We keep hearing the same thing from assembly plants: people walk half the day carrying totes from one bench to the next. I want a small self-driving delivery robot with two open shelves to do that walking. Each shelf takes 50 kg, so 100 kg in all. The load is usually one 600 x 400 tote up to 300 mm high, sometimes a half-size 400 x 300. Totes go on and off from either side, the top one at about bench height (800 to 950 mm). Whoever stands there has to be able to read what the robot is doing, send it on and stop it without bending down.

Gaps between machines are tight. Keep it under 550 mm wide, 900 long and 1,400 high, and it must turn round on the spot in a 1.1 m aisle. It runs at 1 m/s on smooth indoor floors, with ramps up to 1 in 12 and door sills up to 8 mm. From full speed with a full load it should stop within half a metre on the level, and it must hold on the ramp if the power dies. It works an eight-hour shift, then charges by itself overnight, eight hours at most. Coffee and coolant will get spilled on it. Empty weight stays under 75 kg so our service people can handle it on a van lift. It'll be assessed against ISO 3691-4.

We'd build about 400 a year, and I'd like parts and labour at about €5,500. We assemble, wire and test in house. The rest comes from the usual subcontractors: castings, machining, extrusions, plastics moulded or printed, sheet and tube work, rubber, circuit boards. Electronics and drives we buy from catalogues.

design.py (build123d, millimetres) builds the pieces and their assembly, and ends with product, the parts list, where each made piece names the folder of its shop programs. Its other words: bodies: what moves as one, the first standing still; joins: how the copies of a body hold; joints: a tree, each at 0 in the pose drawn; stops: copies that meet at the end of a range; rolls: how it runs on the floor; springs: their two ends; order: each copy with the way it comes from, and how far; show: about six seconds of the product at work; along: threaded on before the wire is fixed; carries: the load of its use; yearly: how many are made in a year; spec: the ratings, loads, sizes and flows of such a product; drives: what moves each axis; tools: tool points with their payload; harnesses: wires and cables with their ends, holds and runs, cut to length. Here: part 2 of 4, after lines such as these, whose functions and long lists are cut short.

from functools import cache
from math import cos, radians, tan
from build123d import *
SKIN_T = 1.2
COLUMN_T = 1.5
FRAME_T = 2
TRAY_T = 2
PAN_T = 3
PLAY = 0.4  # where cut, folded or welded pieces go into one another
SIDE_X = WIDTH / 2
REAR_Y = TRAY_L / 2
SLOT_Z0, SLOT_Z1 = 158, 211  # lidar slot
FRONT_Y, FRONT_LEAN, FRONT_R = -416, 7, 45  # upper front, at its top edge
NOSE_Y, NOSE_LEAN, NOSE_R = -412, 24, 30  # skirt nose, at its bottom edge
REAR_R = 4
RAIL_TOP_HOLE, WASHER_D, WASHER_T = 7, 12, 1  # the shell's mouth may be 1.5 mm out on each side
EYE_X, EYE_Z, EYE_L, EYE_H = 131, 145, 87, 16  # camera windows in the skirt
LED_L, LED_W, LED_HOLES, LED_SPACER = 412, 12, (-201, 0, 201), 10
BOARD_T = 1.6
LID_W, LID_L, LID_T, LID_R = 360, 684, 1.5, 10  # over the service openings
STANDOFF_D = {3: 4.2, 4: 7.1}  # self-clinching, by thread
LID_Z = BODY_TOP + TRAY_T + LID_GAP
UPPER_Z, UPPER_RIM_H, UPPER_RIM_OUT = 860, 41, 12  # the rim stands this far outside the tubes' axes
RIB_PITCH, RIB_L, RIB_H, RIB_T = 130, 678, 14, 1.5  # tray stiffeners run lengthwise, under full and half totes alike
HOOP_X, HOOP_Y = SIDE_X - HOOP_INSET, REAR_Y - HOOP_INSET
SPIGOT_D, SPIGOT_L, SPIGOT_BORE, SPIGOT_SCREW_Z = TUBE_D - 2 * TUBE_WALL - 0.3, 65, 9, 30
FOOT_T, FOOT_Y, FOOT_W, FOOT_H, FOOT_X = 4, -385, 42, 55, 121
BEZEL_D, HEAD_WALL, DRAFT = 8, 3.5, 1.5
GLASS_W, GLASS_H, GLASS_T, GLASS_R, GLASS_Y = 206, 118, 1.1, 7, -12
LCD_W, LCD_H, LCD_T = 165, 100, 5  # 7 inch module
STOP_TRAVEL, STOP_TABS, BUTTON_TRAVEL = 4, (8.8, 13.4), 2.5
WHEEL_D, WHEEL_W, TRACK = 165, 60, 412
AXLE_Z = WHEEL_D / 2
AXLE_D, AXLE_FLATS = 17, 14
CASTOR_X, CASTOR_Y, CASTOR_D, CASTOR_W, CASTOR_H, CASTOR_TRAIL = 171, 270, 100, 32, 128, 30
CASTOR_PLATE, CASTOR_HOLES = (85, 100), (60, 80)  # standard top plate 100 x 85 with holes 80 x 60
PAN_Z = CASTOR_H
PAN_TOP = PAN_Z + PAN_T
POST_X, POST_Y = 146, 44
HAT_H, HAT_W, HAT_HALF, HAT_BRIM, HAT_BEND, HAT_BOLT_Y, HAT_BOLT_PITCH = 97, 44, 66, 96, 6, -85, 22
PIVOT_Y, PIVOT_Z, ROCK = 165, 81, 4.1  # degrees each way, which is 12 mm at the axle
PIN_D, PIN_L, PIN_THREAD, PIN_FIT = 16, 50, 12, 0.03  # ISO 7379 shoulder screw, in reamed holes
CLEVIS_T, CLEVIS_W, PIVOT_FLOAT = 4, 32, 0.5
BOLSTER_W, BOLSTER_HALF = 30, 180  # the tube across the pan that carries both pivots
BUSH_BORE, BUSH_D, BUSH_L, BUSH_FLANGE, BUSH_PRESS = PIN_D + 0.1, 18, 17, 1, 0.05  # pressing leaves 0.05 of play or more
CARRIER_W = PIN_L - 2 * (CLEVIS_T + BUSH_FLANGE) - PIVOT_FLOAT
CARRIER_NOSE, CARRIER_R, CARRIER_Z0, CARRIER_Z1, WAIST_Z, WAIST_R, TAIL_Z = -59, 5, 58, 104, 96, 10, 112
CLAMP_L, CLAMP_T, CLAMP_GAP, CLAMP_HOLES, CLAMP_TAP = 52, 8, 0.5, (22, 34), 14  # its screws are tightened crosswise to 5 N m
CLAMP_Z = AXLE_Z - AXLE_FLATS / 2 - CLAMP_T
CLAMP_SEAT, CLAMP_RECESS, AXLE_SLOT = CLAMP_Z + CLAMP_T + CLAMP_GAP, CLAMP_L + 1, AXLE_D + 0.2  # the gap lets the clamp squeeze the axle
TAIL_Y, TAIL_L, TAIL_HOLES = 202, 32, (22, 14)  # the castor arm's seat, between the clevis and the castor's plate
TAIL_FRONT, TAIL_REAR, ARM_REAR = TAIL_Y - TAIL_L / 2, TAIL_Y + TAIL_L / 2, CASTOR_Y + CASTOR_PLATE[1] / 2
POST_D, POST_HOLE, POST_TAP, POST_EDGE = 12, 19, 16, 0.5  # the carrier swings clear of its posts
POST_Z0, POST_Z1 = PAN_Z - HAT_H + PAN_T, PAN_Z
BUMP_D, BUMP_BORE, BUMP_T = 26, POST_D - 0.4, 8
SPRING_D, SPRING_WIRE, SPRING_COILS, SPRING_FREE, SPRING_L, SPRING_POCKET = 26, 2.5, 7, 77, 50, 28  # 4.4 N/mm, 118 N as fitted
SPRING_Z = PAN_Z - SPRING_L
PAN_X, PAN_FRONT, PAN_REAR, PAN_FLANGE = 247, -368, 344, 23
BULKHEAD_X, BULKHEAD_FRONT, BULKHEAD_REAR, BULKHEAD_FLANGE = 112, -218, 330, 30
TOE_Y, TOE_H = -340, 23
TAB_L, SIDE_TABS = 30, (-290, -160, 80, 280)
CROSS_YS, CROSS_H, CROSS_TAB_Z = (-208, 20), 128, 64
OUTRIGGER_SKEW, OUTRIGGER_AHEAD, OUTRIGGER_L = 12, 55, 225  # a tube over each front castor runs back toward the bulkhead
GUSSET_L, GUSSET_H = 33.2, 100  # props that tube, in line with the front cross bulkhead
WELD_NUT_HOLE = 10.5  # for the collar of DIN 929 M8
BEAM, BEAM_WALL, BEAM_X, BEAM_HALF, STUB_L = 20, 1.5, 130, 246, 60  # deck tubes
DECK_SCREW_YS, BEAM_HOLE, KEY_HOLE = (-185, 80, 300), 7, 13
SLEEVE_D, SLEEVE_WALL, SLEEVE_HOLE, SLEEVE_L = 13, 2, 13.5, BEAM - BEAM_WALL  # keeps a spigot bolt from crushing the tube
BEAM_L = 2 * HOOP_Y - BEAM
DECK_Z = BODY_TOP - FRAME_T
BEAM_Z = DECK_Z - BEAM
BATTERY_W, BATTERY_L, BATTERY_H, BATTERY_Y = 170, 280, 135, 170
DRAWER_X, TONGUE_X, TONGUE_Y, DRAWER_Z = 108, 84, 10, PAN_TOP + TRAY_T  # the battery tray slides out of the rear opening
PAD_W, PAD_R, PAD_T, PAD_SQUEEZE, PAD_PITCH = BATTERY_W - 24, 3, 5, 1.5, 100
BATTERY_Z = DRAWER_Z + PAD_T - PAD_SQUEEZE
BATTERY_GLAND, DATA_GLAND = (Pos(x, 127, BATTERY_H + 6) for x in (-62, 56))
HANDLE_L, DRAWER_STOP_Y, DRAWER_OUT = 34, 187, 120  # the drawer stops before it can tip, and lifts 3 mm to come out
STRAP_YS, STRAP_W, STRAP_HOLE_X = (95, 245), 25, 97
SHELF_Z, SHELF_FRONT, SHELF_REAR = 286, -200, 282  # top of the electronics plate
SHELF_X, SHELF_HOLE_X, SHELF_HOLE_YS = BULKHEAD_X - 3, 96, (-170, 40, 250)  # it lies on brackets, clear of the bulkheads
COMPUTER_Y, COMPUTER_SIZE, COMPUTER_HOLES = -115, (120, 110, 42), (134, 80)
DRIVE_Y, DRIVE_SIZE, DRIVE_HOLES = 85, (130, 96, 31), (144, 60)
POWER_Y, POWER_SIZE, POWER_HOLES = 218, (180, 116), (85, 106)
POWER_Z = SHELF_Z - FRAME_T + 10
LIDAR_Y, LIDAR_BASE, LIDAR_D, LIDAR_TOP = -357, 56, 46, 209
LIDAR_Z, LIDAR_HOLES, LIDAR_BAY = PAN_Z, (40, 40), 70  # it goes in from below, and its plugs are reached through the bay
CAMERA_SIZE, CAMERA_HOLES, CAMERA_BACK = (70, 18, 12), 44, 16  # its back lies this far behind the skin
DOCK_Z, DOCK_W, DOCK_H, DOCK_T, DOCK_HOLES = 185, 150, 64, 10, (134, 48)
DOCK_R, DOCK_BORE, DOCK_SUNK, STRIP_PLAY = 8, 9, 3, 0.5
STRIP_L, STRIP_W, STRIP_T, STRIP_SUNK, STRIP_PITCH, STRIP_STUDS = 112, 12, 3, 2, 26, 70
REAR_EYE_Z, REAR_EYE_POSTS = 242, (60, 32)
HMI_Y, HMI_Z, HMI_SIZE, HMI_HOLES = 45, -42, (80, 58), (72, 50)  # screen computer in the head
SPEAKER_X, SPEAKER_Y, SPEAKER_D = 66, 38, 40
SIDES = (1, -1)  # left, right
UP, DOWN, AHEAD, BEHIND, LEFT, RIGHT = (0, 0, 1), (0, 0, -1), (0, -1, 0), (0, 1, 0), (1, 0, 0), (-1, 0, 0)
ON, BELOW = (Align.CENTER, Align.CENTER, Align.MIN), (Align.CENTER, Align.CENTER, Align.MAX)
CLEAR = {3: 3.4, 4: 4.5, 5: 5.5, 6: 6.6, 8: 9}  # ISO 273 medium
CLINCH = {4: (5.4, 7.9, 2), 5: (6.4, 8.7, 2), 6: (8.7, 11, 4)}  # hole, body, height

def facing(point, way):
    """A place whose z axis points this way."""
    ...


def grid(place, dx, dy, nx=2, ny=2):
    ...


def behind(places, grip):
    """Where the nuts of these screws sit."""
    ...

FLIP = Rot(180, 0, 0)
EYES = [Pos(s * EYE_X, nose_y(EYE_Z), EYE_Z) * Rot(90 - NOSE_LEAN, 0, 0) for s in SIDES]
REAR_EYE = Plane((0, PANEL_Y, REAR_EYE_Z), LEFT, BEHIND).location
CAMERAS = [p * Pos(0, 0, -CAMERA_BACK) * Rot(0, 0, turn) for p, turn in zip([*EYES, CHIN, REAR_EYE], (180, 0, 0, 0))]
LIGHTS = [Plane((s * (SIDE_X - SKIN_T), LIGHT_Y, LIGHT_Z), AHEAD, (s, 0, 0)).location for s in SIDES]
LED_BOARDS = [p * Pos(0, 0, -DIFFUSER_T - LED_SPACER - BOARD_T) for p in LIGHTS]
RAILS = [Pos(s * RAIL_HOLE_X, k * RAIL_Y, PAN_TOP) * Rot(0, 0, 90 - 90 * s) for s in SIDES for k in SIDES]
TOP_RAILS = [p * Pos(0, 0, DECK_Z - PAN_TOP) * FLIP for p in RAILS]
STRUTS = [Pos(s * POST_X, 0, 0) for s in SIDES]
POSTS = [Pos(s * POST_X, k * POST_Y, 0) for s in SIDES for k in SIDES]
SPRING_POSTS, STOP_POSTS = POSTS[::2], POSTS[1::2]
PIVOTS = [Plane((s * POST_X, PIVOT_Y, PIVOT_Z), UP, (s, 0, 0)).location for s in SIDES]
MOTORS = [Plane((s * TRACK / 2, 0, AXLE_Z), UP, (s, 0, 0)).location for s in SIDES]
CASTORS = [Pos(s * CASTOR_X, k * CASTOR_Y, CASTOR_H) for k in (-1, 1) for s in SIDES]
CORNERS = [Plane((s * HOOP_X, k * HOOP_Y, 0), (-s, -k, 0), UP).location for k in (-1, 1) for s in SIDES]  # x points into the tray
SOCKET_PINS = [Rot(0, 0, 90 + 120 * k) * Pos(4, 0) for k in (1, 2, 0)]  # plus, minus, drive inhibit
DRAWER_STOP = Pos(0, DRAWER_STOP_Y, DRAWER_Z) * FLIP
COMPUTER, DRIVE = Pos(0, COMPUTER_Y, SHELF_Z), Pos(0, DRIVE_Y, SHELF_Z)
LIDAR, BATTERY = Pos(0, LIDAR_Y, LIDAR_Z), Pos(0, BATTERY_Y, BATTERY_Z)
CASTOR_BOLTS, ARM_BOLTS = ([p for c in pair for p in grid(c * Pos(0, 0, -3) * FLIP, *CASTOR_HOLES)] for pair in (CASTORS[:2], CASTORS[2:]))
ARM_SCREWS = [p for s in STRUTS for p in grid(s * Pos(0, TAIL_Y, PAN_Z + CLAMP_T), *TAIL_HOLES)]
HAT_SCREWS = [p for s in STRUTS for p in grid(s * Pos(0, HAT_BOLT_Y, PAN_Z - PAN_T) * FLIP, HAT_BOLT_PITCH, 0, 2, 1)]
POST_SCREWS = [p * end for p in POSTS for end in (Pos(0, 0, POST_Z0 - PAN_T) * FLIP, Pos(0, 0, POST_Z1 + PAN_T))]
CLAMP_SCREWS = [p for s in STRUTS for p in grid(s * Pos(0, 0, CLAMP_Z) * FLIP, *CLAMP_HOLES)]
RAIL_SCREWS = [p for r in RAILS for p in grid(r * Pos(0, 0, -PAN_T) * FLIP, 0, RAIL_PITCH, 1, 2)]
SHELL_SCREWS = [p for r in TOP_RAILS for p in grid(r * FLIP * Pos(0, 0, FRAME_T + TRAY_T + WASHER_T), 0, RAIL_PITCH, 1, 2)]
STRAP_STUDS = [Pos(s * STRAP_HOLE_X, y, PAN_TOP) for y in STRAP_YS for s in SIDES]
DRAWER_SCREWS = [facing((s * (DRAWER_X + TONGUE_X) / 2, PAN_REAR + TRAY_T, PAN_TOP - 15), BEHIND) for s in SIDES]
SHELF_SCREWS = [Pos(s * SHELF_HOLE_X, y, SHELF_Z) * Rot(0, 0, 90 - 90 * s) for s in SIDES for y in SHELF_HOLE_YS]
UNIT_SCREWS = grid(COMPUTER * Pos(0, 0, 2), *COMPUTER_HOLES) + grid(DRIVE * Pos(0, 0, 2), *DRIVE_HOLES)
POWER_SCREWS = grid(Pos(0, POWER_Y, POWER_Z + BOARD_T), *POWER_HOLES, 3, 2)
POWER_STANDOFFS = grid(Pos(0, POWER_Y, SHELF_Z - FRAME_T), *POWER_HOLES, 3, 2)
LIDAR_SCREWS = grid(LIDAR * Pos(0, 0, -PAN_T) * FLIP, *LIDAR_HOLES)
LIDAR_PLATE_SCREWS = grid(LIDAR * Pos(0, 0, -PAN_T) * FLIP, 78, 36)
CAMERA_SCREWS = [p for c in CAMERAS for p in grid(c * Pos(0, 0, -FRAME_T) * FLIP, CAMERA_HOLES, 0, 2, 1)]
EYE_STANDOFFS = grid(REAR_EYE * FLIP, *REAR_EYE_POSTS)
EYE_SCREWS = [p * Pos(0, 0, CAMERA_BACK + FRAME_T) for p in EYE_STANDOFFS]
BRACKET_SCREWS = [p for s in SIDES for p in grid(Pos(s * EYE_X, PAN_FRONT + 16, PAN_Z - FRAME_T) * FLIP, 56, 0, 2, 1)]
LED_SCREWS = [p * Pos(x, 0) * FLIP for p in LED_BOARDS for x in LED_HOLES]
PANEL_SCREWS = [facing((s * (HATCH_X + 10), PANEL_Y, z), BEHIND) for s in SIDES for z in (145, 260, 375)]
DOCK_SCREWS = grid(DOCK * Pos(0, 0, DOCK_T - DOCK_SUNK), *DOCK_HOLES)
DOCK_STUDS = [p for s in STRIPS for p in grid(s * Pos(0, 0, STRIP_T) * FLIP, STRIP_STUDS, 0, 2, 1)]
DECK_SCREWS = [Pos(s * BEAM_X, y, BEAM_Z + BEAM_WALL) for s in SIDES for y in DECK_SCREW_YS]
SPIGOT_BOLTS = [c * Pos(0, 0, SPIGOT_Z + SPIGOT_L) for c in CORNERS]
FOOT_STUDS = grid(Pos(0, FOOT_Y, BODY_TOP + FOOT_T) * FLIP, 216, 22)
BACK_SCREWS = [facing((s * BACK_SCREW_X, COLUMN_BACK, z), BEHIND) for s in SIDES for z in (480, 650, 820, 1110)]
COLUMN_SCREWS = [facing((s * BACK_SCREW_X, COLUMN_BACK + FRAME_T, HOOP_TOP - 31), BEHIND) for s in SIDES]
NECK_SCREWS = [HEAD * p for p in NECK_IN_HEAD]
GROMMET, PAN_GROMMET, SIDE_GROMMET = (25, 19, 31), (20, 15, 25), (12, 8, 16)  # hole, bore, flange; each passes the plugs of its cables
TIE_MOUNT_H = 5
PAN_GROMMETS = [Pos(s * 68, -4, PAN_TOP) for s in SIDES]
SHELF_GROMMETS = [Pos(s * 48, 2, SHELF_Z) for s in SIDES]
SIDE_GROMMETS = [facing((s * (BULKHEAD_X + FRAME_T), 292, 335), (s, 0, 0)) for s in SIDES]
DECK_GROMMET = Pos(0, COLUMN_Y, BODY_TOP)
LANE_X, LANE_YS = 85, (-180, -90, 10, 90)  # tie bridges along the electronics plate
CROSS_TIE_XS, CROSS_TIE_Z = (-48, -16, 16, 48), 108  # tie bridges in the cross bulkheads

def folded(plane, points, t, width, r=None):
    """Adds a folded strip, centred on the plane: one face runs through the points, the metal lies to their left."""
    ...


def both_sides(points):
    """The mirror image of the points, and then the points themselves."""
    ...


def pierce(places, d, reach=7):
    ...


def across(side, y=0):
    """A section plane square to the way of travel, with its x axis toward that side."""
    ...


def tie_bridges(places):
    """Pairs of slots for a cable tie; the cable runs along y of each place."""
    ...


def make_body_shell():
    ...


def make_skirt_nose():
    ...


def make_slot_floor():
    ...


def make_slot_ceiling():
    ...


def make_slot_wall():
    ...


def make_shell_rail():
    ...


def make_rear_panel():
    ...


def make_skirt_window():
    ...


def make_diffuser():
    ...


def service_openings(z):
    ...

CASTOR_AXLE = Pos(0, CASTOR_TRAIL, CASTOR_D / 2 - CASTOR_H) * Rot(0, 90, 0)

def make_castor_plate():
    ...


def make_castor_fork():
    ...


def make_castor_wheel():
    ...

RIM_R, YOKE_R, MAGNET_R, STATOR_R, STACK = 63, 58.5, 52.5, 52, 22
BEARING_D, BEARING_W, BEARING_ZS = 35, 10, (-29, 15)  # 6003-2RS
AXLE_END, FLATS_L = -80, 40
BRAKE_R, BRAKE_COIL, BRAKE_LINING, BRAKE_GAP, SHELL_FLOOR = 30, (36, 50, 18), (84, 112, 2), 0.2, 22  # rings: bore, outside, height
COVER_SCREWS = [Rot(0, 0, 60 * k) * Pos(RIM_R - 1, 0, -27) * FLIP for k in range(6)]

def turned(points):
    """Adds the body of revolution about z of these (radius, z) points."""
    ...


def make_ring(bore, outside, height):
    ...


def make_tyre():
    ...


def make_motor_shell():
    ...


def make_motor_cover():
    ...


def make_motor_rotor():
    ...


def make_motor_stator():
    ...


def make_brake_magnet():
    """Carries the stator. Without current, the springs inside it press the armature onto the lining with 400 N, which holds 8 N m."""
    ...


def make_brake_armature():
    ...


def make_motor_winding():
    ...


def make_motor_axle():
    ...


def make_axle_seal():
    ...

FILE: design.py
def make_encoder_board():
    with BuildPart() as board:
        with Locations((0, 0, -STACK / 2 - 5)):
            Cylinder(STATOR_R - 2, BOARD_T, align=BELOW)
            Cylinder(24, BOARD_T, align=BELOW, mode=Mode.SUBTRACT)
        split(bisect_by=Plane.YZ.offset(10))
        with Locations((0, 0, -STACK / 2)):
            with PolarLocations(32, 2, -45, 180):  # posts
                Cylinder(2, 5, align=BELOW)
        with Locations((0, 0, -STACK / 2 - 5 - BOARD_T)):
            with PolarLocations(STATOR_R - 5, 3, -16, 48):  # Hall sensors
                Box(3, 4, 1.5, align=BELOW)
            with Locations((29, 0)):  # encoder head
                Box(6, 6, 4, align=BELOW)
    return board.part


# ---------------------------------------------------------------- suspension; only the hat and its screws show


def make_suspension_hat():  # open behind, where the carrier runs back to its pivot
    with BuildPart() as hat:
        side = [(-HAT_BRIM, -PAN_T), (-HAT_HALF, -PAN_T), (-HAT_HALF, -HAT_H), (HAT_HALF, -HAT_H)]
        folded(Plane.YZ, side, PAN_T, HAT_W, HAT_BEND)
        pierce(grid(Pos(0, HAT_BOLT_Y), HAT_BOLT_PITCH, 0, 2, 1), CLEAR[6] + PLAY)
        pierce(grid(Pos(0, 0, -HAT_H), 0, 2 * POST_Y, 1, 2), CLEAR[6] + PLAY)
        pierce(grid(Pos(0, 0, -HAT_H), *CLAMP_HOLES), 8)  # the key reaches the clamp screws through these
    return hat.part


def tapped_m6(places, depth):
    pierce(places, 6, depth)
    pierce(places, 5, depth + 3)


def make_guide_post():  # the front one carries the bump stops, the rear one the spring
    with BuildPart() as post:
        with Locations((0, 0, POST_Z0)):
            Cylinder(POST_D / 2, POST_Z1 - POST_Z0, align=ON)
        chamfer(post.edges().filter_by(GeomType.CIRCLE), POST_EDGE)
        tapped_m6([Pos(0, 0, POST_Z0), Pos(0, 0, POST_Z1)], POST_TAP)
    return post.part


def carrier_side():
    """The rocker seen from the side: nose, waist under the clevis, and raised tail."""
    with BuildSketch() as side:
        Polygon((CARRIER_NOSE, CARRIER_Z0), (PIVOT_Y + 10, CARRIER_Z0), (TAIL_REAR, TAIL_Z), (TAIL_REAR, PAN_Z), (TAIL_FRONT, PAN_Z),
                (TAIL_FRONT, WAIST_Z), (PIVOT_Y - 35, WAIST_Z), (PIVOT_Y - 55, CARRIER_Z1), (CARRIER_NOSE, CARRIER_Z1), align=None)
        fillet(side.vertices().filter_by(lambda v: abs(v.Y - WAIST_Z) > 1), 3)
        fillet(side.vertices().filter_by(lambda v: abs(v.Y - WAIST_Z) < 0.01), WAIST_R)
    return side.sketch


def make_wheel_carrier():
    with BuildPart() as carrier:
        with BuildSketch(Plane.YZ):
            add(carrier_side())
            with Locations((PIVOT_Y, PIVOT_Z)):
                Circle(BUSH_D / 2, mode=Mode.SUBTRACT)
        extrude(amount=CARRIER_W / 2, both=True)
        chamfer(carrier.edges().filter_by(GeomType.CIRCLE).filter_by(lambda e: e.radius == BUSH_D / 2), 0.5)
        Box(2 * CARRIER_W, CLAMP_RECESS, CLAMP_SEAT, align=ON, mode=Mode.SUBTRACT)
        Box(2 * CARRIER_W, AXLE_SLOT, AXLE_Z + AXLE_FLATS / 2, align=ON, mode=Mode.SUBTRACT)  # for the axle's flats
        with GridLocations(0, 2 * POST_Y, 1, 2):
            Cylinder(POST_HOLE / 2, CARRIER_Z1, align=ON, mode=Mode.SUBTRACT)
        with Locations((0, POST_Y, SPRING_Z)):
            Cylinder(SPRING_POCKET / 2, SPRING_L, align=ON, mode=Mode.SUBTRACT)
        tapped_m6(grid(Pos(0, 0, CLAMP_SEAT), *CLAMP_HOLES) + grid(Pos(0, TAIL_Y, PAN_Z), *TAIL_HOLES), CLAMP_TAP)
    return carrier.part


def make_castor_arm():  # turned over for the right side
    half, castor = CARRIER_W / 2, Pos(CASTOR_X - POST_X, CASTOR_Y)
    outer = castor.position.X + CASTOR_PLATE[0] / 2
    with BuildPart() as arm:
        with BuildSketch() as outline:
            Polygon((-half, TAIL_FRONT), (half, TAIL_FRONT), (outer, ARM_REAR - CASTOR_PLATE[1]), (outer, ARM_REAR), (-half, ARM_REAR), align=None)
            fillet(outline.vertices(), CARRIER_R)
        extrude(amount=CLAMP_T / 2, both=True)
        pierce(grid(Pos(0, TAIL_Y), *TAIL_HOLES), CLEAR[6])
        pierce(grid(castor, *CASTOR_HOLES), CLEAR[8])
    return arm.part


def clevis_blank():
    with BuildPart() as clevis:
        inside = PIN_L / 2 - CLEVIS_T
        folded(Plane.XZ, both_sides([(inside, PAN_Z - BEAM - CLEVIS_T - PIVOT_Z), (inside, -CLEVIS_W / 2)]), CLEVIS_T, CLEVIS_W)
        fillet(clevis.edges().group_by(Axis.Z)[0].filter_by(Axis.X), 10)
    return clevis.part


def make_pivot_clevis():
    with BuildPart() as clevis:
        add(clevis_blank())
        pierce([facing((0, 0, 0), LEFT)], PIN_D + PIN_FIT, PIN_L)
    return clevis.part


def make_pivot_pin():  # its shoulder lies about z = 0
    end, r, root = -PIN_L / 2, PIN_D / 2, PIN_THREAD / 2 - 1.2
    with BuildPart() as pin:
        turned([(0, end - 18), (root, end - 18), (PIN_THREAD / 2, end - 17), (PIN_THREAD / 2, end - 4), (root, end - 4), (root, end),
                (r - 0.5, end), (r, end + 0.5), (r, -end), (12, -end), (12, 9 - end), (11, 10 - end), (0, 10 - end)])
        hexagon(8, 10 - end, -6.6, Mode.SUBTRACT)
    return pin.part


def make_axle_clamp():
    with BuildPart() as clamp:
        with BuildSketch():
            RectangleRounded(CARRIER_W, CLAMP_L, CARRIER_R)
        extrude(amount=CLAMP_T)
        with GridLocations(*CLAMP_HOLES, 2, 2):
            Hole(CLEAR[6] / 2)
    return clamp.part


def make_bush():
    with BuildPart() as bush:
        tip, seat = BUSH_FLANGE - BUSH_L, (BUSH_D + BUSH_PRESS) / 2
        turned([(BUSH_BORE / 2, tip), (seat - 0.4, tip), (seat, tip + 0.8), (seat, 0), (12, 0), (12, BUSH_FLANGE), (BUSH_BORE / 2, BUSH_FLANGE)])
    return bush.part


def make_bump_stop():
    return make_ring(BUMP_BORE, BUMP_D, BUMP_T)


def make_suspension_spring():
    return make_ring(SPRING_D - 2 * SPRING_WIRE, SPRING_D, SPRING_L)


# ---------------------------------------------------------------- frame


def make_chassis_pan():
    flat, well, rear = PAN_X - 2 * PAN_T, WHEEL_D / 2 + 2, PAN_REAR - 2 * PAN_T
    with BuildPart() as pan:
        with BuildSketch(Plane.XY.offset(PAN_Z)):
            Polygon(*both_sides([(flat - PAN_T, PAN_FRONT), (flat - PAN_T, rear)]), align=None)
            with Locations((0, LIDAR_Y)):  # two ears carry the lidar plate
                RectangleRounded(100, LIDAR_BASE, 5)
                RectangleRounded(LIDAR_BASE + 4, 2 * LIDAR_BAY, 8, mode=Mode.SUBTRACT)
            with Locations((0, DRAWER_STOP_Y + DRAWER_OUT + STANDOFF_D[4] / 2)):  # the battery tray closes this opening, and its stop runs in it
                RectangleRounded(BATTERY_W - 56, BATTERY_L - 20, 20, align=(Align.CENTER, Align.MAX), mode=Mode.SUBTRACT)
            with GridLocations(2 * PAN_X, 0, 2, 1):  # wheel wells
                RectangleRounded(2 * PAN_X - TRACK + WHEEL_W + 10, 2 * well, 6, mode=Mode.SUBTRACT)
            with Locations(*[(s * (CASTOR_X - 1), (TAIL_FRONT + ARM_REAR) / 2) for s in SIDES]):  # the castor arms swing in these
                RectangleRounded(CASTOR_PLATE[0] + 10, ARM_REAR - TAIL_FRONT + 14, 6, mode=Mode.SUBTRACT)
        extrude(amount=PAN_T)
        for side in SIDES:
            for y0, y1 in ((PAN_FRONT + 6, -well), (well, rear - PAN_T)):
                edge = [(PAN_X, PAN_TOP - PAN_FLANGE), (PAN_X, PAN_TOP), (flat - 10, PAN_TOP)]
                folded(across(side, (y0 + y1) / 2), edge, PAN_T, y1 - y0)
        folded(Plane.YZ, [(PAN_REAR, PAN_TOP - PAN_FLANGE), (PAN_REAR, PAN_TOP), (rear - 10, PAN_TOP)], PAN_T, 2 * (flat - PAN_T))
        with Locations(*[(s * (BULKHEAD_X + FRAME_T / 2), y, PAN_Z) for s in SIDES for y in SIDE_TABS]):
            Box(PAN_T, TAB_L + 2 * PLAY, PAN_T, align=ON, mode=Mode.SUBTRACT)
        for places, d in ((CASTOR_BOLTS, WELD_NUT_HOLE), (HAT_SCREWS, CLINCH[6][0]), (POST_SCREWS[1::2], CLEAR[6]), (RAIL_SCREWS, CLEAR[5]),
                          (DRAWER_SCREWS, CLINCH[5][0]), (LIDAR_PLATE_SCREWS + BRACKET_SCREWS, CLINCH[4][0]), (PAN_GROMMETS, PAN_GROMMET[0])):
            pierce(places, d)
    return pan.part


def make_left_bulkhead():
    top, rear, outer = BEAM_Z - 2 * FRAME_T, BULKHEAD_REAR - 2 * FRAME_T, BULKHEAD_X + BULKHEAD_FLANGE
    with BuildPart() as bulkhead:
        with BuildSketch(Plane.YZ.offset(BULKHEAD_X)) as web:  # its toe runs under the lidar slot to the front castor
            Polygon((TOE_Y, PAN_TOP), (rear, PAN_TOP), (rear, top - FRAME_T), (rear - FRAME_T, top), (BULKHEAD_FRONT + 16, top),
                    (BULKHEAD_FRONT, top - 16), (BULKHEAD_FRONT, PAN_TOP + TOE_H), (TOE_Y + 12, PAN_TOP + TOE_H), (TOE_Y, PAN_TOP + 10), align=None)
            fillet(web.vertices().sort_by_distance((BULKHEAD_FRONT, PAN_TOP + TOE_H))[0], 8)
            with Locations(*[(y, PAN_TOP) for y in SIDE_TABS]):
                Rectangle(TAB_L, 2 * PAN_T - 1)
            for y, z, length, height in ((-46, 207, 100, 98), (72, 205, 68, 102), (225, 205, 164, 102), (-166, 210, 50, 90),
                                         (-88, 329, 200, 78), (86, 329, 96, 78), (206, 329, 96, 78)):
                with Locations((y, z)):
                    RectangleRounded(length, height, 15, mode=Mode.SUBTRACT)
            with Locations(*[(y, PAN_TOP + CROSS_TAB_Z) for y in CROSS_YS]):
                Rectangle(FRAME_T + PLAY, TAB_L + 2 * PLAY, mode=Mode.SUBTRACT)
        extrude(amount=FRAME_T)
        y0, y1, z1 = BULKHEAD_FRONT + 16, rear - FRAME_T, top - FRAME_T
        folded(across(1, (y0 + y1) / 2), [(outer, BEAM_Z), (BULKHEAD_X, BEAM_Z), (BULKHEAD_X, top - 10)], FRAME_T, y1 - y0)
        folded(Plane.XY.offset((PAN_TOP + z1) / 2), [(outer, BULKHEAD_REAR), (BULKHEAD_X, BULKHEAD_REAR), (BULKHEAD_X, rear - 10)], FRAME_T, z1 - PAN_TOP)
        for places, d in ((DECK_SCREWS[:3], CLINCH[6][0]), (SIDE_GROMMETS[:1], SIDE_GROMMET[0])):
            pierce(places, d)
    return bulkhead.part


def make_right_bulkhead():
    with BuildPart() as bulkhead:
        add(make_left_bulkhead())
        mirror(about=Plane.YZ, mode=Mode.REPLACE)
    return bulkhead.part


def make_cross_bulkhead():
    with BuildPart() as bulkhead:
        with BuildSketch(Plane.XZ):
            Rectangle(2 * BULKHEAD_X, CROSS_H, align=(Align.CENTER, Align.MIN))
            with Locations((0, CROSS_TAB_Z)):
                Rectangle(2 * (BULKHEAD_X + FRAME_T), TAB_L)
            with Locations((-52, 55), (52, 55)):
                RectangleRounded(80, 66, 15, mode=Mode.SUBTRACT)
            with GridLocations(2 * BULKHEAD_X, 0, 2, 1):  # the battery tray's tongues slide under these
                Rectangle(2 * (BULKHEAD_X - TONGUE_X + 2 * PLAY), 2 * (TRAY_T + 2 * PLAY), mode=Mode.SUBTRACT)
        extrude(amount=FRAME_T / 2, both=True)
        tie_bridges([Plane.XZ.location * Pos(x, CROSS_TIE_Z) for x in CROSS_TIE_XS])
    return bulkhead.part


def make_castor_gusset():
    with BuildPart() as gusset:
        with BuildSketch(Plane.XZ):
            Polygon((4, 0), (GUSSET_L, 0), (GUSSET_L, BEAM - 3), (GUSSET_L - 10, BEAM + 5), (8, GUSSET_H), (0, GUSSET_H), (0, 4), align=None)
        extrude(amount=PAN_T / 2, both=True)
    return gusset.part


def make_deck():
    with BuildPart() as deck:
        with BuildSketch(Plane.XY.offset(DECK_Z)) as plan:
            Polygon(*both_sides([(SIDE_X, FRONT_Y), (SIDE_X, REAR_Y)]), align=None)
            fillet(plan.vertices().group_by(Axis.Y)[0], FRONT_R)
            fillet(plan.vertices().group_by(Axis.Y)[-1], REAR_R + SKIN_T)
            with GridLocations(364, 316, 2, 2):  # these save weight; the tray covers them
                RectangleRounded(68, 292, 20, mode=Mode.SUBTRACT)
        extrude(amount=FRAME_T)
        extrude(service_openings(DECK_Z), amount=FRAME_T, mode=Mode.SUBTRACT)
        pierce(SHELL_SCREWS, RAIL_TOP_HOLE)
        pierce(DECK_SCREWS, KEY_HOLE, BEAM + FRAME_T)
        pierce(SPIGOT_BOLTS, CLEAR[8], 2 * SPIGOT_L)
        pierce(FOOT_STUDS, CLEAR[6] + 0.4)
        pierce([DECK_GROMMET], GROMMET[0])
    return deck.part


def box_tube(plane, length, width=BEAM):
    with BuildSketch(plane) as section:
        RectangleRounded(width, BEAM, 2 * BEAM_WALL)
        RectangleRounded(width - 2 * BEAM_WALL, BEAM - 2 * BEAM_WALL, BEAM_WALL, mode=Mode.SUBTRACT)
    extrude(section.sketch, amount=length / 2, both=True)


def make_deck_beam():
    with BuildPart() as beam:
        box_tube(Plane.XZ, BEAM_L)
        pierce([Pos(0, y, -BEAM / 2) for y in DECK_SCREW_YS], BEAM_HOLE)
        pierce([Pos(0, y, BEAM / 2) for y in DECK_SCREW_YS], KEY_HOLE)
    return beam.part


def make_deck_crossbar():
    with BuildPart() as bar:
        box_tube(Plane.YZ, 2 * BEAM_HALF)
        with GridLocations(2 * HOOP_X, 0, 2, 1):
            Hole(WELD_NUT_HOLE / 2)
        pierce(grid(Pos(0, 0, BEAM / 2), 2 * HOOP_X, 0, 2, 1), SLEEVE_HOLE)
    return bar.part


def make_crush_sleeve():
    return make_ring(SLEEVE_D - 2 * SLEEVE_WALL, SLEEVE_D, SLEEVE_L)


def make_deck_stub():
    with BuildPart() as stub:
        box_tube(Plane.XZ, STUB_L)
    return stub.part


def make_pivot_beam():
    with BuildPart() as beam:
        box_tube(Plane.YZ, 2 * BOLSTER_HALF, BOLSTER_W)
    return beam.part


def make_castor_outrigger():
    with BuildPart() as outrigger:
        box_tube(Plane.XZ, OUTRIGGER_L)
    return outrigger.part


def make_battery_tray():
    end, runner, middle = BATTERY_L / 2 + 1 + TRAY_T, DRAWER_X - TONGUE_X, (DRAWER_X + TONGUE_X) / 2
    with BuildPart() as tray:
        folded(Plane((0, BATTERY_Y, PAN_TOP), BEHIND, LEFT), [*both_sides([(end, 0), (end, 22)]), (end + HANDLE_L, 22)], TRAY_T, BATTERY_W - 20)
        fillet(tray.edges().group_by(Axis.Y)[-1].filter_by(Axis.Z), 8)
        with BuildSketch(Pos(0, BATTERY_Y + end + HANDLE_L / 2 - 1, PAN_TOP + 22)):  # handle
            SlotOverall(90, 18)
        extrude(amount=TRAY_T, mode=Mode.SUBTRACT)
        with Locations((0, BATTERY_Y, PAN_TOP)):
            Box(2 * DRAWER_X, BATTERY_L - 10, TRAY_T, align=ON)
        for side in SIDES:  # runners, with a tongue ahead and a screw tab behind
            folded(Plane.YZ.offset(side * middle), [(TONGUE_Y, PAN_TOP), (PAN_REAR, PAN_TOP), (PAN_REAR, PAN_TOP - PAN_FLANGE)], TRAY_T, runner)
        fillet(tray.edges().group_by(Axis.Y)[0].filter_by(Axis.Z), 6)
        pierce(STRAP_STUDS, 6)
        pierce([DRAWER_STOP], STANDOFF_D[4])
        pierce(DRAWER_SCREWS, CLEAR[5] + 0.5)
    return tray.part


def make_battery_strap():
    x, top = BATTERY_W / 2 + 1, BATTERY_H + 2 * (PAD_T - PAD_SQUEEZE)
    with BuildPart() as strap:
        folded(Plane.XZ, both_sides([(x, top), (x, 0), (DRAWER_X - 1, 0)]), COLUMN_T, STRAP_W)
        pierce(grid(Pos(), 2 * STRAP_HOLE_X, 0, 2, 1), CLEAR[6] + PLAY)
    return strap.part


def make_battery_pad():
    with BuildPart() as pad:
        with BuildSketch():
            RectangleRounded(PAD_W, STRAP_W, PAD_R)
        extrude(amount=PAD_T)
    return pad.part


def make_electronics_plate():
    with BuildPart() as plate:
        section = both_sides([(SHELF_X, SHELF_Z - FRAME_T), (SHELF_X, SHELF_Z + 12)])
        folded(across(1, (SHELF_FRONT + SHELF_REAR) / 2), section, FRAME_T, SHELF_REAR - SHELF_FRONT)
        with BuildSketch(*SHELF_SCREWS):  # the slots take up the width of the welded frame
            SlotOverall(CLEAR[4] + 4, CLEAR[4] + 0.5)
        extrude(amount=-FRAME_T, mode=Mode.SUBTRACT)
        pierce(UNIT_SCREWS, CLINCH[4][0])
        pierce(POWER_STANDOFFS, STANDOFF_D[3])
        pierce(SHELF_GROMMETS, GROMMET[0])
        tie_bridges([Pos(LANE_X, y, SHELF_Z) for y in LANE_YS])
    return plate.part


def make_plate_bracket():
    wall = BULKHEAD_X - SHELF_HOLE_X
    with BuildPart() as bracket:
        folded(Plane.XZ, [(wall, -22), (wall, 0), (-9, 0)], FRAME_T, 30)
        pierce([Pos()], CLINCH[4][0])
    return bracket.part


def make_rear_camera_plate():
    with BuildPart() as plate:
        with BuildSketch():
            RectangleRounded(REAR_EYE_POSTS[0] + 12, REAR_EYE_POSTS[1] + 12, 4)
        extrude(amount=-FRAME_T)
        pierce(grid(Pos(), *REAR_EYE_POSTS) + grid(Pos(), CAMERA_HOLES, 0, 2, 1), CLEAR[3])
    return plate.part


def make_lidar_plate():
    with BuildPart() as plate:
        with BuildSketch():
            RectangleRounded(94, LIDAR_BASE - 2, 4)
        extrude(amount=-PAN_T)
        pierce(grid(Pos(), *LIDAR_HOLES), CLEAR[3])
        pierce([LIDAR.inverse() * p for p in LIDAR_PLATE_SCREWS], CLEAR[4])
    return plate.part


def make_camera_bracket():
    back = CAMERAS[0].position
    leg = [(back.Y + (z - back.Z) * tan(radians(NOSE_LEAN)), z) for z in (back.Z + 7, PAN_Z - FRAME_T)]
    with BuildPart() as bracket:
        folded(Plane.YZ, [*leg, (PAN_FRONT + 24, PAN_Z - FRAME_T)], FRAME_T, CAMERA_SIZE[0])
        pierce([Pos(-EYE_X, 0) * p for p in CAMERA_SCREWS[:2]], CLEAR[3], 3)
        pierce([Pos(-EYE_X, 0) * p for p in BRACKET_SCREWS[:2]], CLEAR[4], 3)
    return bracket.part


def make_charging_block():
    with BuildPart() as block:
        with BuildSketch():
            RectangleRounded(DOCK_W, DOCK_H, DOCK_R)
        extrude(amount=DOCK_T)
        with BuildSketch(Plane.XY.offset(DOCK_T)):
            with GridLocations(0, STRIP_PITCH, 1, 2):
                SlotOverall(STRIP_L + STRIP_PLAY, STRIP_W + STRIP_PLAY)
        extrude(amount=-STRIP_SUNK, mode=Mode.SUBTRACT)
        with Locations((0, 0, DOCK_T)):
            with GridLocations(STRIP_STUDS, STRIP_PITCH, 2, 2):
                Hole(CLEAR[4] / 2)
            with GridLocations(*DOCK_HOLES, 2, 2):
                CounterBoreHole(CLEAR[4] / 2, DOCK_BORE / 2, DOCK_SUNK)
    return block.part


def make_charging_strip():
    with BuildPart() as strip:
        with BuildSketch():
            SlotOverall(STRIP_L, STRIP_W)
            with GridLocations(STRIP_STUDS, 0, 2, 1):
                Circle(2, mode=Mode.SUBTRACT)
        extrude(amount=STRIP_T)
    return strip.part


def make_power_board():
    with BuildPart() as board:
        Box(*POWER_SIZE, BOARD_T, align=ON)
        with GridLocations(*POWER_HOLES, 3, 2):
            Hole(1.6)
    return board.part


def make_led_board():
    with BuildPart() as board:
        Box(LED_L, LED_W, BOARD_T, align=ON)
        pierce([Pos(x, 0) for x in LED_HOLES], 2.7)
    return board.part


# ---------------------------------------------------------------- bought electrics

SOCKETS = {"RJ45": (14, 13.5), "USB-A": (16.5, 8.5), "USB-C": (12.4, 7), "XT60": (16, 8.6), "MR30": (12.2, 6), "JST GH 9": (13.2, 4.7),
           "JST XH 2": (7.8, 6.2), "JST XH 3": (10.3, 6.2), "JST XH 4": (12.8, 6.2), "JST VH 2": (8.4, 9), "JST PH 2": (6.2, 5),
           "JST PH 3": (8.2, 5), "FFC 30": (16, 1), "U.FL": (3.4, 3.4)}  # mouths; the contacts are inside the units
PORTS = {  # plug, place on the unit, way out
    "computer": {"head": ("RJ45", (0, -55, 30), AHEAD), "lidar": ("RJ45", (-16, -55, 14), AHEAD),
                 "left": ("USB-A", (46, -55, 14), AHEAD), "right": ("USB-A", (-46, -55, 14), AHEAD),
                 "power": ("JST VH 2", (18, 55, 30), BEHIND), "serial": ("JST XH 3", (0, 55, 30), BEHIND),
                 "can": ("JST PH 3", (-18, 55, 16), BEHIND), "rear": ("USB-A", (46, 55, 14), BEHIND)},
    "drive": {"power": ("XT60", (-40, 34, 31), UP), "logic": ("JST XH 4", (45, 36, 31), UP), "can": ("JST PH 3", (0, -48, 16), AHEAD),
              "left phases": ("MR30", (50, -20, 31), UP), "left encoder": ("JST GH 9", (22, -20, 31), UP),
              "right phases": ("MR30", (-50, -20, 31), UP), "right encoder": ("JST GH 9", (-22, -20, 31), UP)},
    "screen": {"net": ("RJ45", (4, -29, 10), AHEAD), "camera": ("USB-A", (22, -29, 10), AHEAD), "power": ("JST XH 2", (-18, -29, 10), AHEAD),
               "speaker": ("JST PH 2", (31, 8, 10), LEFT), "display": ("FFC 30", (31, -18, 10), LEFT),
               "left aerial": ("U.FL", (27, -29, 3), AHEAD), "right aerial": ("U.FL", (-27, -29, 3), AHEAD)},
    "display": {"video": ("FFC 30", (31, 39, -GLASS_T - LCD_T - 2), LEFT)},
    "lidar": {"net": ("RJ45", (-14, LIDAR_BASE / 2, 13), BEHIND), "power": ("JST XH 2", (16, LIDAR_BASE / 2, 13), BEHIND)},
    "camera": {"usb": ("USB-C", (35, 0, 6), LEFT)},
}


def mouth(point, way):
    return Plane(point, (0, 1, 0) if way[0] else (1, 0, 0), way).location


def cut_sockets(unit):
    for plug, point, way in PORTS[unit].values():
        with Locations(mouth(point, way)):
            Box(*SOCKETS[plug], 2, align=BELOW, mode=Mode.SUBTRACT)


def cased_unit(unit, size, holes, fins, fin_length, fin_y):
    with BuildPart() as case:
        Box(*size, align=ON)
        fillet(case.edges().filter_by(Axis.Z), 3)
        Box(holes[0] + 12, holes[1] + 14, 2, align=ON)
        with Locations((0, fin_y, size[2])):
            with GridLocations(8, 0, fins, 1):
                Box(5, fin_length, 8, mode=Mode.SUBTRACT)
        pierce(grid(Pos(), *holes), CLEAR[4])
        cut_sockets(unit)
    return case.part


def make_navigation_computer():
    return cased_unit("computer", COMPUTER_SIZE, COMPUTER_HOLES, 13, COMPUTER_SIZE[1], 0)


def make_servo_drive():
    return cased_unit("drive", DRIVE_SIZE, DRIVE_HOLES, 15, 30, 7)


def make_screen_computer():
    with BuildPart() as computer:
        Box(*HMI_SIZE, BOARD_T, align=ON)
        Box(62, HMI_SIZE[1], 18, align=ON)
        pierce(grid(Pos(), *HMI_HOLES), 3.2)
        cut_sockets("screen")
    return computer.part


def make_battery():
    with BuildPart() as battery:
        Box(BATTERY_W, BATTERY_L, BATTERY_H, align=ON)
        fillet(battery.edges(), 4)
        with Locations(BATTERY_GLAND, DATA_GLAND):
            Cylinder(8, 6, align=BELOW)
    return battery.part

def make_lidar():
    with BuildPart() as lidar:
        Box(LIDAR_BASE, LIDAR_BASE, SLOT_Z0 - LIDAR_Z, align=ON)
        fillet(lidar.edges().filter_by(Axis.Z), 4)
        Cylinder(LIDAR_D / 2, LIDAR_TOP - LIDAR_Z, align=ON)
        fillet(lidar.edges().sort_by(Axis.Z)[-1], 2)
        pierce(grid(Pos(), *LIDAR_HOLES), 3)
        cut_sockets("lidar")
    return lidar.part


def make_depth_camera():
    with BuildPart() as camera:
        Box(*CAMERA_SIZE, align=ON)
        fillet(camera.edges().filter_by(Axis.Z), 2)
        pierce(grid(Pos(0, 0, CAMERA_SIZE[2]), 18, 0, 3, 1), 8, 1)  # two lenses and the projector
        pierce(grid(Pos(), CAMERA_HOLES, 0, 2, 1), 3, 5.5)
        cut_sockets("camera")
    return camera.part


def make_loudspeaker():
    with BuildPart() as speaker:
        turned([(0, 2), (SPEAKER_D / 2 - 2.6, 0), (SPEAKER_D / 2, 0), (SPEAKER_D / 2, 1.5), (16.3, 3), (8.5, 3), (8.5, 5.5), (0, 5.5)])
    return speaker.part


def make_aerial():
    with BuildPart() as aerial:
        Box(12, 46, 1, align=ON)
    return aerial.part


def make_stop_body():
    with BuildPart() as body:
        turned([(0, -9.5), (8, -9.5), (8, 0), (10, 0), (10, 4), (9, 5), (6.7, 5), (6.7, 0), (0, 0)])
    return body.part


def make_stop_mushroom():
    with BuildPart() as head:
        with Locations((0, 0, 13)):
            Cylinder(15, 14, align=ON)
        fillet(head.edges().group_by(Axis.Z)[-1], 7)
        fillet(head.edges().group_by(Axis.Z)[0], 1.5)
        with Locations((0, 0, STOP_TRAVEL)):
            Cylinder(6.6, 10, align=ON)
    return head.part


def make_stop_nut():
    with BuildPart() as nut:
        with BuildSketch(Plane.XY.offset(-6)):
            Circle(10)
            Circle(8, mode=Mode.SUBTRACT)
            with PolarLocations(10, 12):
                Circle(1, mode=Mode.SUBTRACT)
        extrude(amount=4)
    return nut.part


def make_stop_contacts():
    with BuildPart() as contacts:
        with Locations((0, 0, -9.5)):
            Box(20, 20, 6, align=BELOW)
            with GridLocations(8.8, 0, 2, 1):
                Box(8.5, 17.8, 18.5, align=BELOW)
            with GridLocations(*STOP_TABS, 2, 2):
                Box(2.8, 0.5, 24.5, align=BELOW)
    return contacts.part


def make_switch_body():
    with BuildPart() as body:
        turned([(0, -17), (11.35, -17), (11.35, 0), (13, 0), (13, 1.2), (12, 2.2), (0, 2.2)])
        with BuildSketch(Plane.XZ):  # sprung wings
            Polygon(*both_sides([(11, -16), (12.2, -2.9), (11.45, -SKIN_T)]), align=None)
        extrude(amount=2.5, both=True)
        Sphere(9.8, mode=Mode.SUBTRACT)
        with Locations((0, 0, -17)):
            with GridLocations(0, 7, 1, 2):
                Box(6.3, 0.8, 8, align=BELOW)
    return body.part


def make_switch_rocker():
    with BuildPart() as rocker:
        Sphere(9.6)
        with BuildSketch(Plane.YZ):
            Polygon((-10, -6.5), (10, -3), (10, 5.6), (0, 2), (-10, 2), align=None)
        extrude(amount=10, both=True, mode=Mode.INTERSECT)
    return rocker.part


def make_button_body():
    with BuildPart() as body:
        turned([(0, -30), (8.5, -30), (8.5, -16), (9.5, -16), (9.5, 0), (11, 0), (11, 1), (10, 2), (7.35, 2), (7.35, -0.6 - BUTTON_TRAVEL), (0, -0.6 - BUTTON_TRAVEL)])
        with Locations((0, 0, -30)):
            with GridLocations(4.75, 0, 3, 1):
                Box(0.5, 2.8, 7, align=BELOW)
    return body.part


def make_button_cap():
    with BuildPart() as cap:
        turned([(0, -0.5), (7.25, -0.5), (7.25, 2.3), (0, 2.3)])
        fillet(cap.edges().sort_by(Axis.Z)[-1], 0.25)
    return cap.part


def make_charging_socket():  # GX16
    with BuildPart() as socket:
        turned([(0, -7.5), (8, -7.5), (8, -2.5), (9.5, -2.5), (9.5, 0), (8, 0), (8, 11.5), (6.6, 11.5), (6.6, 1), (0, 1)])
        with Locations((0, 0, -12)):
            with Locations(*SOCKET_PINS):
                Cylinder(1, 21, align=ON)
    return socket.part


# ---------------------------------------------------------------- standard parts

BUTTON_HEADS = {3: (5.7, 1.65, 2), 4: (7.6, 2.2, 2.5), 5: (9.5, 2.75, 3), 6: (10.5, 3.3, 4)}  # ISO 7380: head, height, key
CAP_HEADS = {3: (5.5, 2.5), 6: (10, 5), 8: (13, 6)}  # ISO 4762: head, key
FLANGES = {6: (14.2, 10, 6.6), 8: (18, 13, 8.1)}  # DIN 6921 and 6923: flange, across flats, head


def shank(d, length):
    return [(0, -length), (d / 2 - 0.1 * d, -length), (d / 2, 0.1 * d - length), (d / 2, 0)]


def hexagon(across_flats, z, height, mode=Mode.ADD):
    with BuildSketch(Plane.XY.offset(z)) as outline:
        RegularPolygon(across_flats / 2, 6, major_radius=False)
    extrude(outline.sketch, amount=height, mode=mode)


@cache
def make_button_screw(d, length):
    head, height, key = BUTTON_HEADS[d]
    with BuildPart() as screw:
        with BuildSketch(Plane.XZ):
            with BuildLine():
                Polyline((0.65 * key, height), (0, height), *shank(d, length), (head / 2, 0), (head / 2, 0.15 * height))
                RadiusArc((0.65 * key, height), (head / 2, 0.15 * height), 0.55 * head)
            make_face()
        revolve()
        hexagon(key, height, -0.6 * height, Mode.SUBTRACT)
    return screw.part


@cache
def make_cap_screw(d, length):
    head, key = CAP_HEADS[d]
    with BuildPart() as screw:
        turned([*shank(d, length), (head / 2, 0), (head / 2, 0.9 * d), (head / 2 - 0.1 * d, d), (0, d)])
        hexagon(key, d, -0.55 * d, Mode.SUBTRACT)
    return screw.part


@cache
def make_tapping_screw():
    with BuildPart() as screw:
        turned([(0, -16), (0.2, -16), (1.1, -14.2), (1.1, 0), (2.1, 0), (2.1, 1), (1.4, 1.8), (0, 1.8)])
        with Locations(Pos(0, 0, 1.8), Pos(0, 0, 1.8) * Rot(0, 0, 90)):
            Box(2.2, 0.5, 2, mode=Mode.SUBTRACT)
    return screw.part


@cache
def make_flange_bolt(d, length):
    flange, flats, height = FLANGES[d]
    with BuildPart() as bolt:
        turned([*shank(d, length), (flange / 2, 0), (flange / 2, 1.1), (0.6 * flats, 1.8), (0, 1.8)])
        hexagon(flats, 0, height)
    return bolt.part


@cache
def make_flange_nut(d):
    flange, flats, _ = FLANGES[d]
    with BuildPart() as nut:
        turned([(0, 0), (flange / 2, 0), (flange / 2, 1.1), (0.6 * flats, 1.8), (0, 1.8)])
        hexagon(flats, 0, d)
        Hole(d / 2)
    return nut.part


@cache
def make_nut(d, flats, height, z=0):
    with BuildPart() as nut:
        hexagon(flats, z, height)
        Hole(d / 2)
    return nut.part


def make_weld_nut():
    with BuildPart() as nut:
        hexagon(14, 0, 6.5)
        Cylinder((WELD_NUT_HOLE - 0.1) / 2, 0.9, align=BELOW)  # centring collar
        Hole(4)
    return nut.part


def make_lock_nut():
    with BuildPart() as nut:
        hexagon(18, 0, 10.8)
        Cylinder(8.4, 14.4, align=ON)
        Hole(PIN_THREAD / 2)
    return nut.part


@cache
def make_clinch_nut(d):
    hole, body, height = CLINCH[d]
    with BuildPart() as nut:
        turned([(d / 2, -0.9), (hole / 2, -0.9), (hole / 2, 0), (body / 2, 0), (body / 2, height), (d / 2, height)])
    return nut.part


@cache
def make_clinch_stud(d, length):
    with BuildPart() as stud:
        Cylinder(d / 2, length, align=ON)
        chamfer(stud.edges().sort_by(Axis.Z)[-1], 0.1 * d)
    return stud.part


@cache
def make_rivet_nut():
    with BuildPart() as nut:
        turned([(2.5, -12), (3.1, -12), (3.5, -11.6), (3.5, 0), (5, 0), (5, 1), (2.8, 1), (2.8, -6.5), (2.5, -6.5)])
    return nut.part


def make_grommet(size, panel):
    hole, bore, rim = (d / 2 for d in size)
    with BuildPart() as grommet:
        turned([(bore, -panel - 2), (rim, -panel - 2), (rim, -panel), (hole, -panel), (hole, 0), (rim, 0), (rim, 2), (bore, 2)])
        fillet(grommet.edges().filter_by(GeomType.CIRCLE).group_by(SortBy.RADIUS)[-1], 0.8)
        fillet(grommet.edges().filter_by(GeomType.CIRCLE).filter_by(lambda e: abs(e.radius - bore) < 0.01), 0.4)
    return grommet.part


@cache
def make_tie_mount():
    with BuildPart() as mount:
        Box(19, 19, 1.5, align=ON)
        Box(6, 10, TIE_MOUNT_H, align=ON)
        with Locations((0, 0, 1.5)):
            Box(6, 5, 2, align=ON, mode=Mode.SUBTRACT)
    return mount.part


def make_insert():
    with BuildPart() as insert:
        Cylinder(2, 5, align=BELOW)
        Hole(1.5)
    return insert.part


# ---------------------------------------------------------------- assembly

HALF_TURN = Rot(0, 0, 180)
GUSSETS = [Pos(s * (BULKHEAD_X + FRAME_T), CROSS_YS[0], PAN_TOP) * Rot(0, 0, 90 - 90 * s) for s in SIDES]
OUTRIGGERS = [c * Rot(0, 0, s * OUTRIGGER_SKEW) * Pos(0, OUTRIGGER_L / 2 - OUTRIGGER_AHEAD, PAN_T + BEAM / 2) for c, s in zip(CASTORS, SIDES)]
TRAY_FLOORS = [Pos(0, 0, LID_Z + LID_T), Pos(0, 0, UPPER_Z + TRAY_T)]
STIFFENERS = [p for floor in TRAY_FLOORS for p in grid(floor, RIB_PITCH, 0, 3, 1)]
BATTERY_PADS = [Pos(0, y, BATTERY_Z + BATTERY_H - PAD_SQUEEZE) for y in STRAP_YS] + grid(Pos(0, BATTERY_Y, DRAWER_Z), 0, PAD_PITCH, 1, 3)
STRAP_NUTS = [p * Pos(0, 0, TRAY_T + COLUMN_T) for p in STRAP_STUDS]
BUSHES = [p * turn * Pos(0, 0, CARRIER_W / 2) for p in PIVOTS for turn in (Rot(), FLIP)]
PIVOT_WASHERS = behind(PIVOTS, PIN_L / 2)
BUMP_STOPS = [p * Pos(0, 0, z) for p in STOP_POSTS for z in (POST_Z0, POST_Z1 - BUMP_T)]
BEARINGS = [m * Pos(0, 0, z) for m in MOTORS for z in BEARING_ZS]
ARM_NUTS = behind(ARM_BOLTS, 3 + CLAMP_T)
FOOT_NUTS = [p * Pos(0, 0, FOOT_T + FRAME_T) for p in FOOT_STUDS]
STRIP_NUTS = [p * Pos(0, 0, STRIP_T + DOCK_T - STRIP_SUNK) for p in DOCK_STUDS]
TERMINAL_NUTS = [p * Pos(0, 0, 4.2) for p in STRIP_NUTS[::2]]  # a ring terminal lies under each
WELD_NUTS = [c * Pos(0, 0, BEAM_Z) * FLIP for c in CORNERS] + behind(CASTOR_BOLTS, 3 + PAN_T)
CLINCH_NUTS = {  # by thread, and by the sheet that they are pressed into
    4: {"Chassis pan-1": behind(LIDAR_PLATE_SCREWS, 2 * PAN_T) + behind(BRACKET_SCREWS, FRAME_T + PAN_T),
        **{f"Shell rail-{k + 1}": behind(RAIL_SCREWS[2 * k:2 * k + 2], PAN_T + SKIN_T) for k in range(4)},
        **{f"Shell rail-{k + 5}": behind(SHELL_SCREWS[2 * k:2 * k + 2], WASHER_T + TRAY_T + FRAME_T + SKIN_T) for k in range(4)},
        **{f"Plate bracket-{n}": behind([p], 2 * FRAME_T) for n, p in enumerate(SHELF_SCREWS, 1)},
        "Body shell-1": behind(PANEL_SCREWS, 2 * SKIN_T),
        "Rear panel-1": behind(DOCK_SCREWS, DOCK_T - DOCK_SUNK + SKIN_T),
        "Electronics plate-1": behind(UNIT_SCREWS, 2 * FRAME_T),
        "Column-1": behind(BACK_SCREWS, SKIN_T + COLUMN_T) + behind(COLUMN_SCREWS, FRAME_T + SKIN_T + COLUMN_T),
        "Neck plate-1": behind(NECK_SCREWS, HEAD_WALL + COLUMN_T)},
    5: {"Chassis pan-1": behind(DRAWER_SCREWS, TRAY_T + PAN_T)},
    6: {"Left bulkhead-1": behind(DECK_SCREWS[:3], BEAM_WALL + FRAME_T), "Right bulkhead-1": behind(DECK_SCREWS[3:], BEAM_WALL + FRAME_T),
        "Chassis pan-1": behind(HAT_SCREWS, 2 * PAN_T)},
}


def at_each(places, piece):
    return [place * piece for place in places]


if __name__ == "__main__":
    assembly = Compound(children=[
        Location() * make_chassis_pan(),  # Chassis pan-1
        Location() * make_left_bulkhead(),  # Left bulkhead-1
        Location() * make_right_bulkhead(),  # Right bulkhead-1
        *at_each([Pos(0, y, PAN_TOP) for y in CROSS_YS], make_cross_bulkhead()),  # Cross bulkhead
        *at_each(GUSSETS, make_castor_gusset()),  # Castor gusset
        *at_each(OUTRIGGERS, make_castor_outrigger()),  # Castor outrigger
        Pos(0, PIVOT_Y, PAN_Z - BEAM / 2) * make_pivot_beam(),  # Pivot beam-1
        *at_each([s * Pos(0, PIVOT_Y, PIVOT_Z) for s in STRUTS], make_pivot_clevis()),  # Pivot clevis
        *at_each([p * Pos(0, 0, -FRAME_T) for p in SHELF_SCREWS], make_plate_bracket()),  # Plate bracket

        *at_each(CASTORS, make_castor_plate()),  # Castor plate
        *at_each(CASTORS, make_castor_fork()),  # Castor fork
        *at_each([c * CASTOR_AXLE for c in CASTORS], make_castor_wheel()),  # Castor wheel
        *at_each(CASTOR_BOLTS, make_flange_bolt(8, 16)),  # Castor bolt
        *at_each(ARM_BOLTS, make_flange_bolt(8, 25)),  # Arm bolt
        *at_each(ARM_NUTS, make_flange_nut(8)),  # Arm nut

        *at_each([s * Pos(0, 0, PAN_Z) for s in STRUTS], make_suspension_hat()),  # Suspension hat
        *at_each(POSTS, make_guide_post()),  # Guide post
        *at_each(STRUTS, make_wheel_carrier()),  # Wheel carrier
        *at_each([s * Pos(0, 0, CLAMP_Z) for s in STRUTS], make_axle_clamp()),  # Axle clamp
        *at_each(BUSHES, make_bush()),  # Guide bush
        *at_each([p * Pos(0, 0, PAN_Z + CLAMP_T / 2) * Rot(0, 90 - 90 * s, 0) for p, s in zip(STRUTS, SIDES)], make_castor_arm()),  # Castor arm
        *at_each(ARM_SCREWS, make_cap_screw(6, 20)),  # Arm screw
        *at_each(PIVOTS, make_pivot_pin()),  # Pivot pin
        *at_each(PIVOT_WASHERS, make_ring(13, 24, 2.5)),  # Pivot washer
        *at_each([p * Pos(0, 0, 2.5) for p in PIVOT_WASHERS], make_lock_nut()),  # Pivot nut
        *at_each(BUMP_STOPS, make_bump_stop()),  # Bump stop
        *at_each([p * Pos(0, 0, SPRING_Z) for p in SPRING_POSTS], make_suspension_spring()),  # Suspension spring
        *at_each(HAT_SCREWS, make_flange_bolt(6, 16)),  # Hat bolt
        *at_each(POST_SCREWS, make_flange_bolt(6, 16)),  # Post bolt
        *at_each(CLAMP_SCREWS, make_cap_screw(6, 20)),  # Clamp screw

        *at_each(MOTORS, make_motor_axle()),  # Motor axle
        *at_each(MOTORS, make_motor_stator()),  # Motor stator
        *at_each(MOTORS, make_motor_winding()),  # Motor winding
        *at_each(MOTORS, make_brake_magnet()),  # Brake magnet
        *at_each([m * Pos(0, 0, STACK / 2 - BRAKE_COIL[2]) for m in MOTORS], make_ring(*BRAKE_COIL)),  # Brake coil
        *at_each(MOTORS, make_brake_armature()),  # Brake armature
        *at_each([m * Pos(0, 0, SHELL_FLOOR - BRAKE_LINING[2]) for m in MOTORS], make_ring(*BRAKE_LINING)),  # Brake lining
        *at_each(MOTORS, make_encoder_board()),  # Encoder board
        *at_each([m * Pos(0, 0, AXLE_END) for m in MOTORS], make_ring(7, 10, 10)),  # Lead seal
        *at_each(BEARINGS, make_ring(AXLE_D, 22.8, BEARING_W)),  # Bearing inner ring
        *at_each(BEARINGS, make_ring(22.9, BEARING_D, BEARING_W)),  # Bearing outer ring
        *at_each(MOTORS, make_motor_rotor()),  # Motor rotor
        *at_each(MOTORS, make_motor_shell()),  # Motor shell
        *at_each(MOTORS, make_motor_cover()),  # Motor cover
        *at_each([m * Pos(0, 0, -24) for m in MOTORS], make_ring(52, 64, 1.8)),  # Encoder ring
        *at_each([m * Pos(0, 0, BEARING_ZS[0] - 4) for m in MOTORS], make_axle_seal()),  # Axle seal
        *at_each([m * p for m in MOTORS for p in COVER_SCREWS], make_button_screw(4, 8)),  # Motor screw
        *at_each(MOTORS, make_tyre()),  # Tyre

        Location() * make_battery_tray(),  # Battery tray-1
        *at_each(DRAWER_SCREWS, make_button_screw(5, 8)),  # Drawer screw
        DRAWER_STOP * make_ring(4, STANDOFF_D[4], TRAY_T + PAN_T),  # Drawer stop-1
        BATTERY * make_battery(),  # Battery-1
        *at_each(BATTERY_PADS, make_battery_pad()),  # Battery pad
        *at_each([Pos(0, y, DRAWER_Z) for y in STRAP_YS], make_battery_strap()),  # Battery strap
        *at_each(STRAP_STUDS, make_clinch_stud(6, 12)),  # Strap stud
        *at_each(STRAP_NUTS, make_flange_nut(6)),  # Strap nut
        Location() * make_electronics_plate(),  # Electronics plate-1
        *at_each(SHELF_SCREWS, make_button_screw(4, 8)),  # Plate screw
        COMPUTER * make_navigation_computer(),  # Navigation computer-1
        DRIVE * make_servo_drive(),  # Servo drive-1
        *at_each(UNIT_SCREWS, make_button_screw(4, 8)),  # Unit screw
        Pos(0, POWER_Y, POWER_Z) * make_power_board(),  # Power board-1
        *at_each(POWER_STANDOFFS, make_ring(3, STANDOFF_D[3], 10)),  # Board standoff
        *at_each(POWER_SCREWS, make_button_screw(3, 6)),  # Board screw
        LIDAR * make_lidar_plate(),  # Lidar plate-1
        LIDAR * make_lidar(),  # Lidar-1
        *at_each(LIDAR_SCREWS, make_button_screw(3, 8)),  # Lidar screw
        *at_each(LIDAR_PLATE_SCREWS, make_button_screw(4, 10)),  # Lidar plate screw
        *at_each([Pos(s * EYE_X, 0) for s in SIDES], make_camera_bracket()),  # Camera bracket
        *at_each(BRACKET_SCREWS, make_button_screw(4, 8)),  # Bracket screw
        *at_each(CAMERAS, make_depth_camera()),  # Depth camera
        *at_each(CAMERA_SCREWS, make_button_screw(3, 6)),  # Camera screw
        *at_each(PAN_GROMMETS, make_grommet(PAN_GROMMET, PAN_T)),  # Pan grommet
        *at_each([*SHELF_GROMMETS, DECK_GROMMET], make_grommet(GROMMET, FRAME_T)),  # Grommet
        *at_each(SIDE_GROMMETS, make_grommet(SIDE_GROMMET, FRAME_T)),  # Side grommet

        Location() * make_body_shell(),  # Body shell-1
        Location() * make_skirt_nose(),  # Skirt nose-1
        Location() * make_slot_floor(),  # Slot floor-1
        Location() * make_slot_wall(),  # Slot wall-1
        Location() * make_slot_ceiling(),  # Slot ceiling-1
        *at_each(RAILS + TOP_RAILS, make_shell_rail()),  # Shell rail
        *at_each(RAIL_SCREWS, make_button_screw(4, 8)),  # Rail screw
        *at_each([p * FLIP for p in SHELL_SCREWS], make_ring(4.3, WASHER_D, WASHER_T)),  # Shell washer
        *at_each(SHELL_SCREWS, make_button_screw(4, 10)),  # Shell screw
        *at_each([p * Pos(0, 0, -SKIN_T) for p in (*EYES, REAR_EYE)], make_skirt_window()),  # Skirt window
        *at_each(LIGHTS, make_diffuser()),  # Diffuser
        *at_each(LED_BOARDS, make_led_board()),  # LED board
        *at_each(behind(LED_SCREWS, BOARD_T), make_ring(3.2, 6, LED_SPACER)),  # Board spacer
        *at_each(LED_SCREWS, make_tapping_screw()),  # LED screw

        Location() * make_rear_panel(),  # Rear panel-1
        *at_each(PANEL_SCREWS, make_button_screw(4, 6)),  # Panel screw
        *at_each(EYE_STANDOFFS, make_ring(3, STANDOFF_D[3], CAMERA_BACK)),  # Camera standoff
        CAMERAS[3] * make_rear_camera_plate(),  # Rear camera plate-1
        *at_each(EYE_SCREWS, make_button_screw(3, 6)),  # Camera plate screw
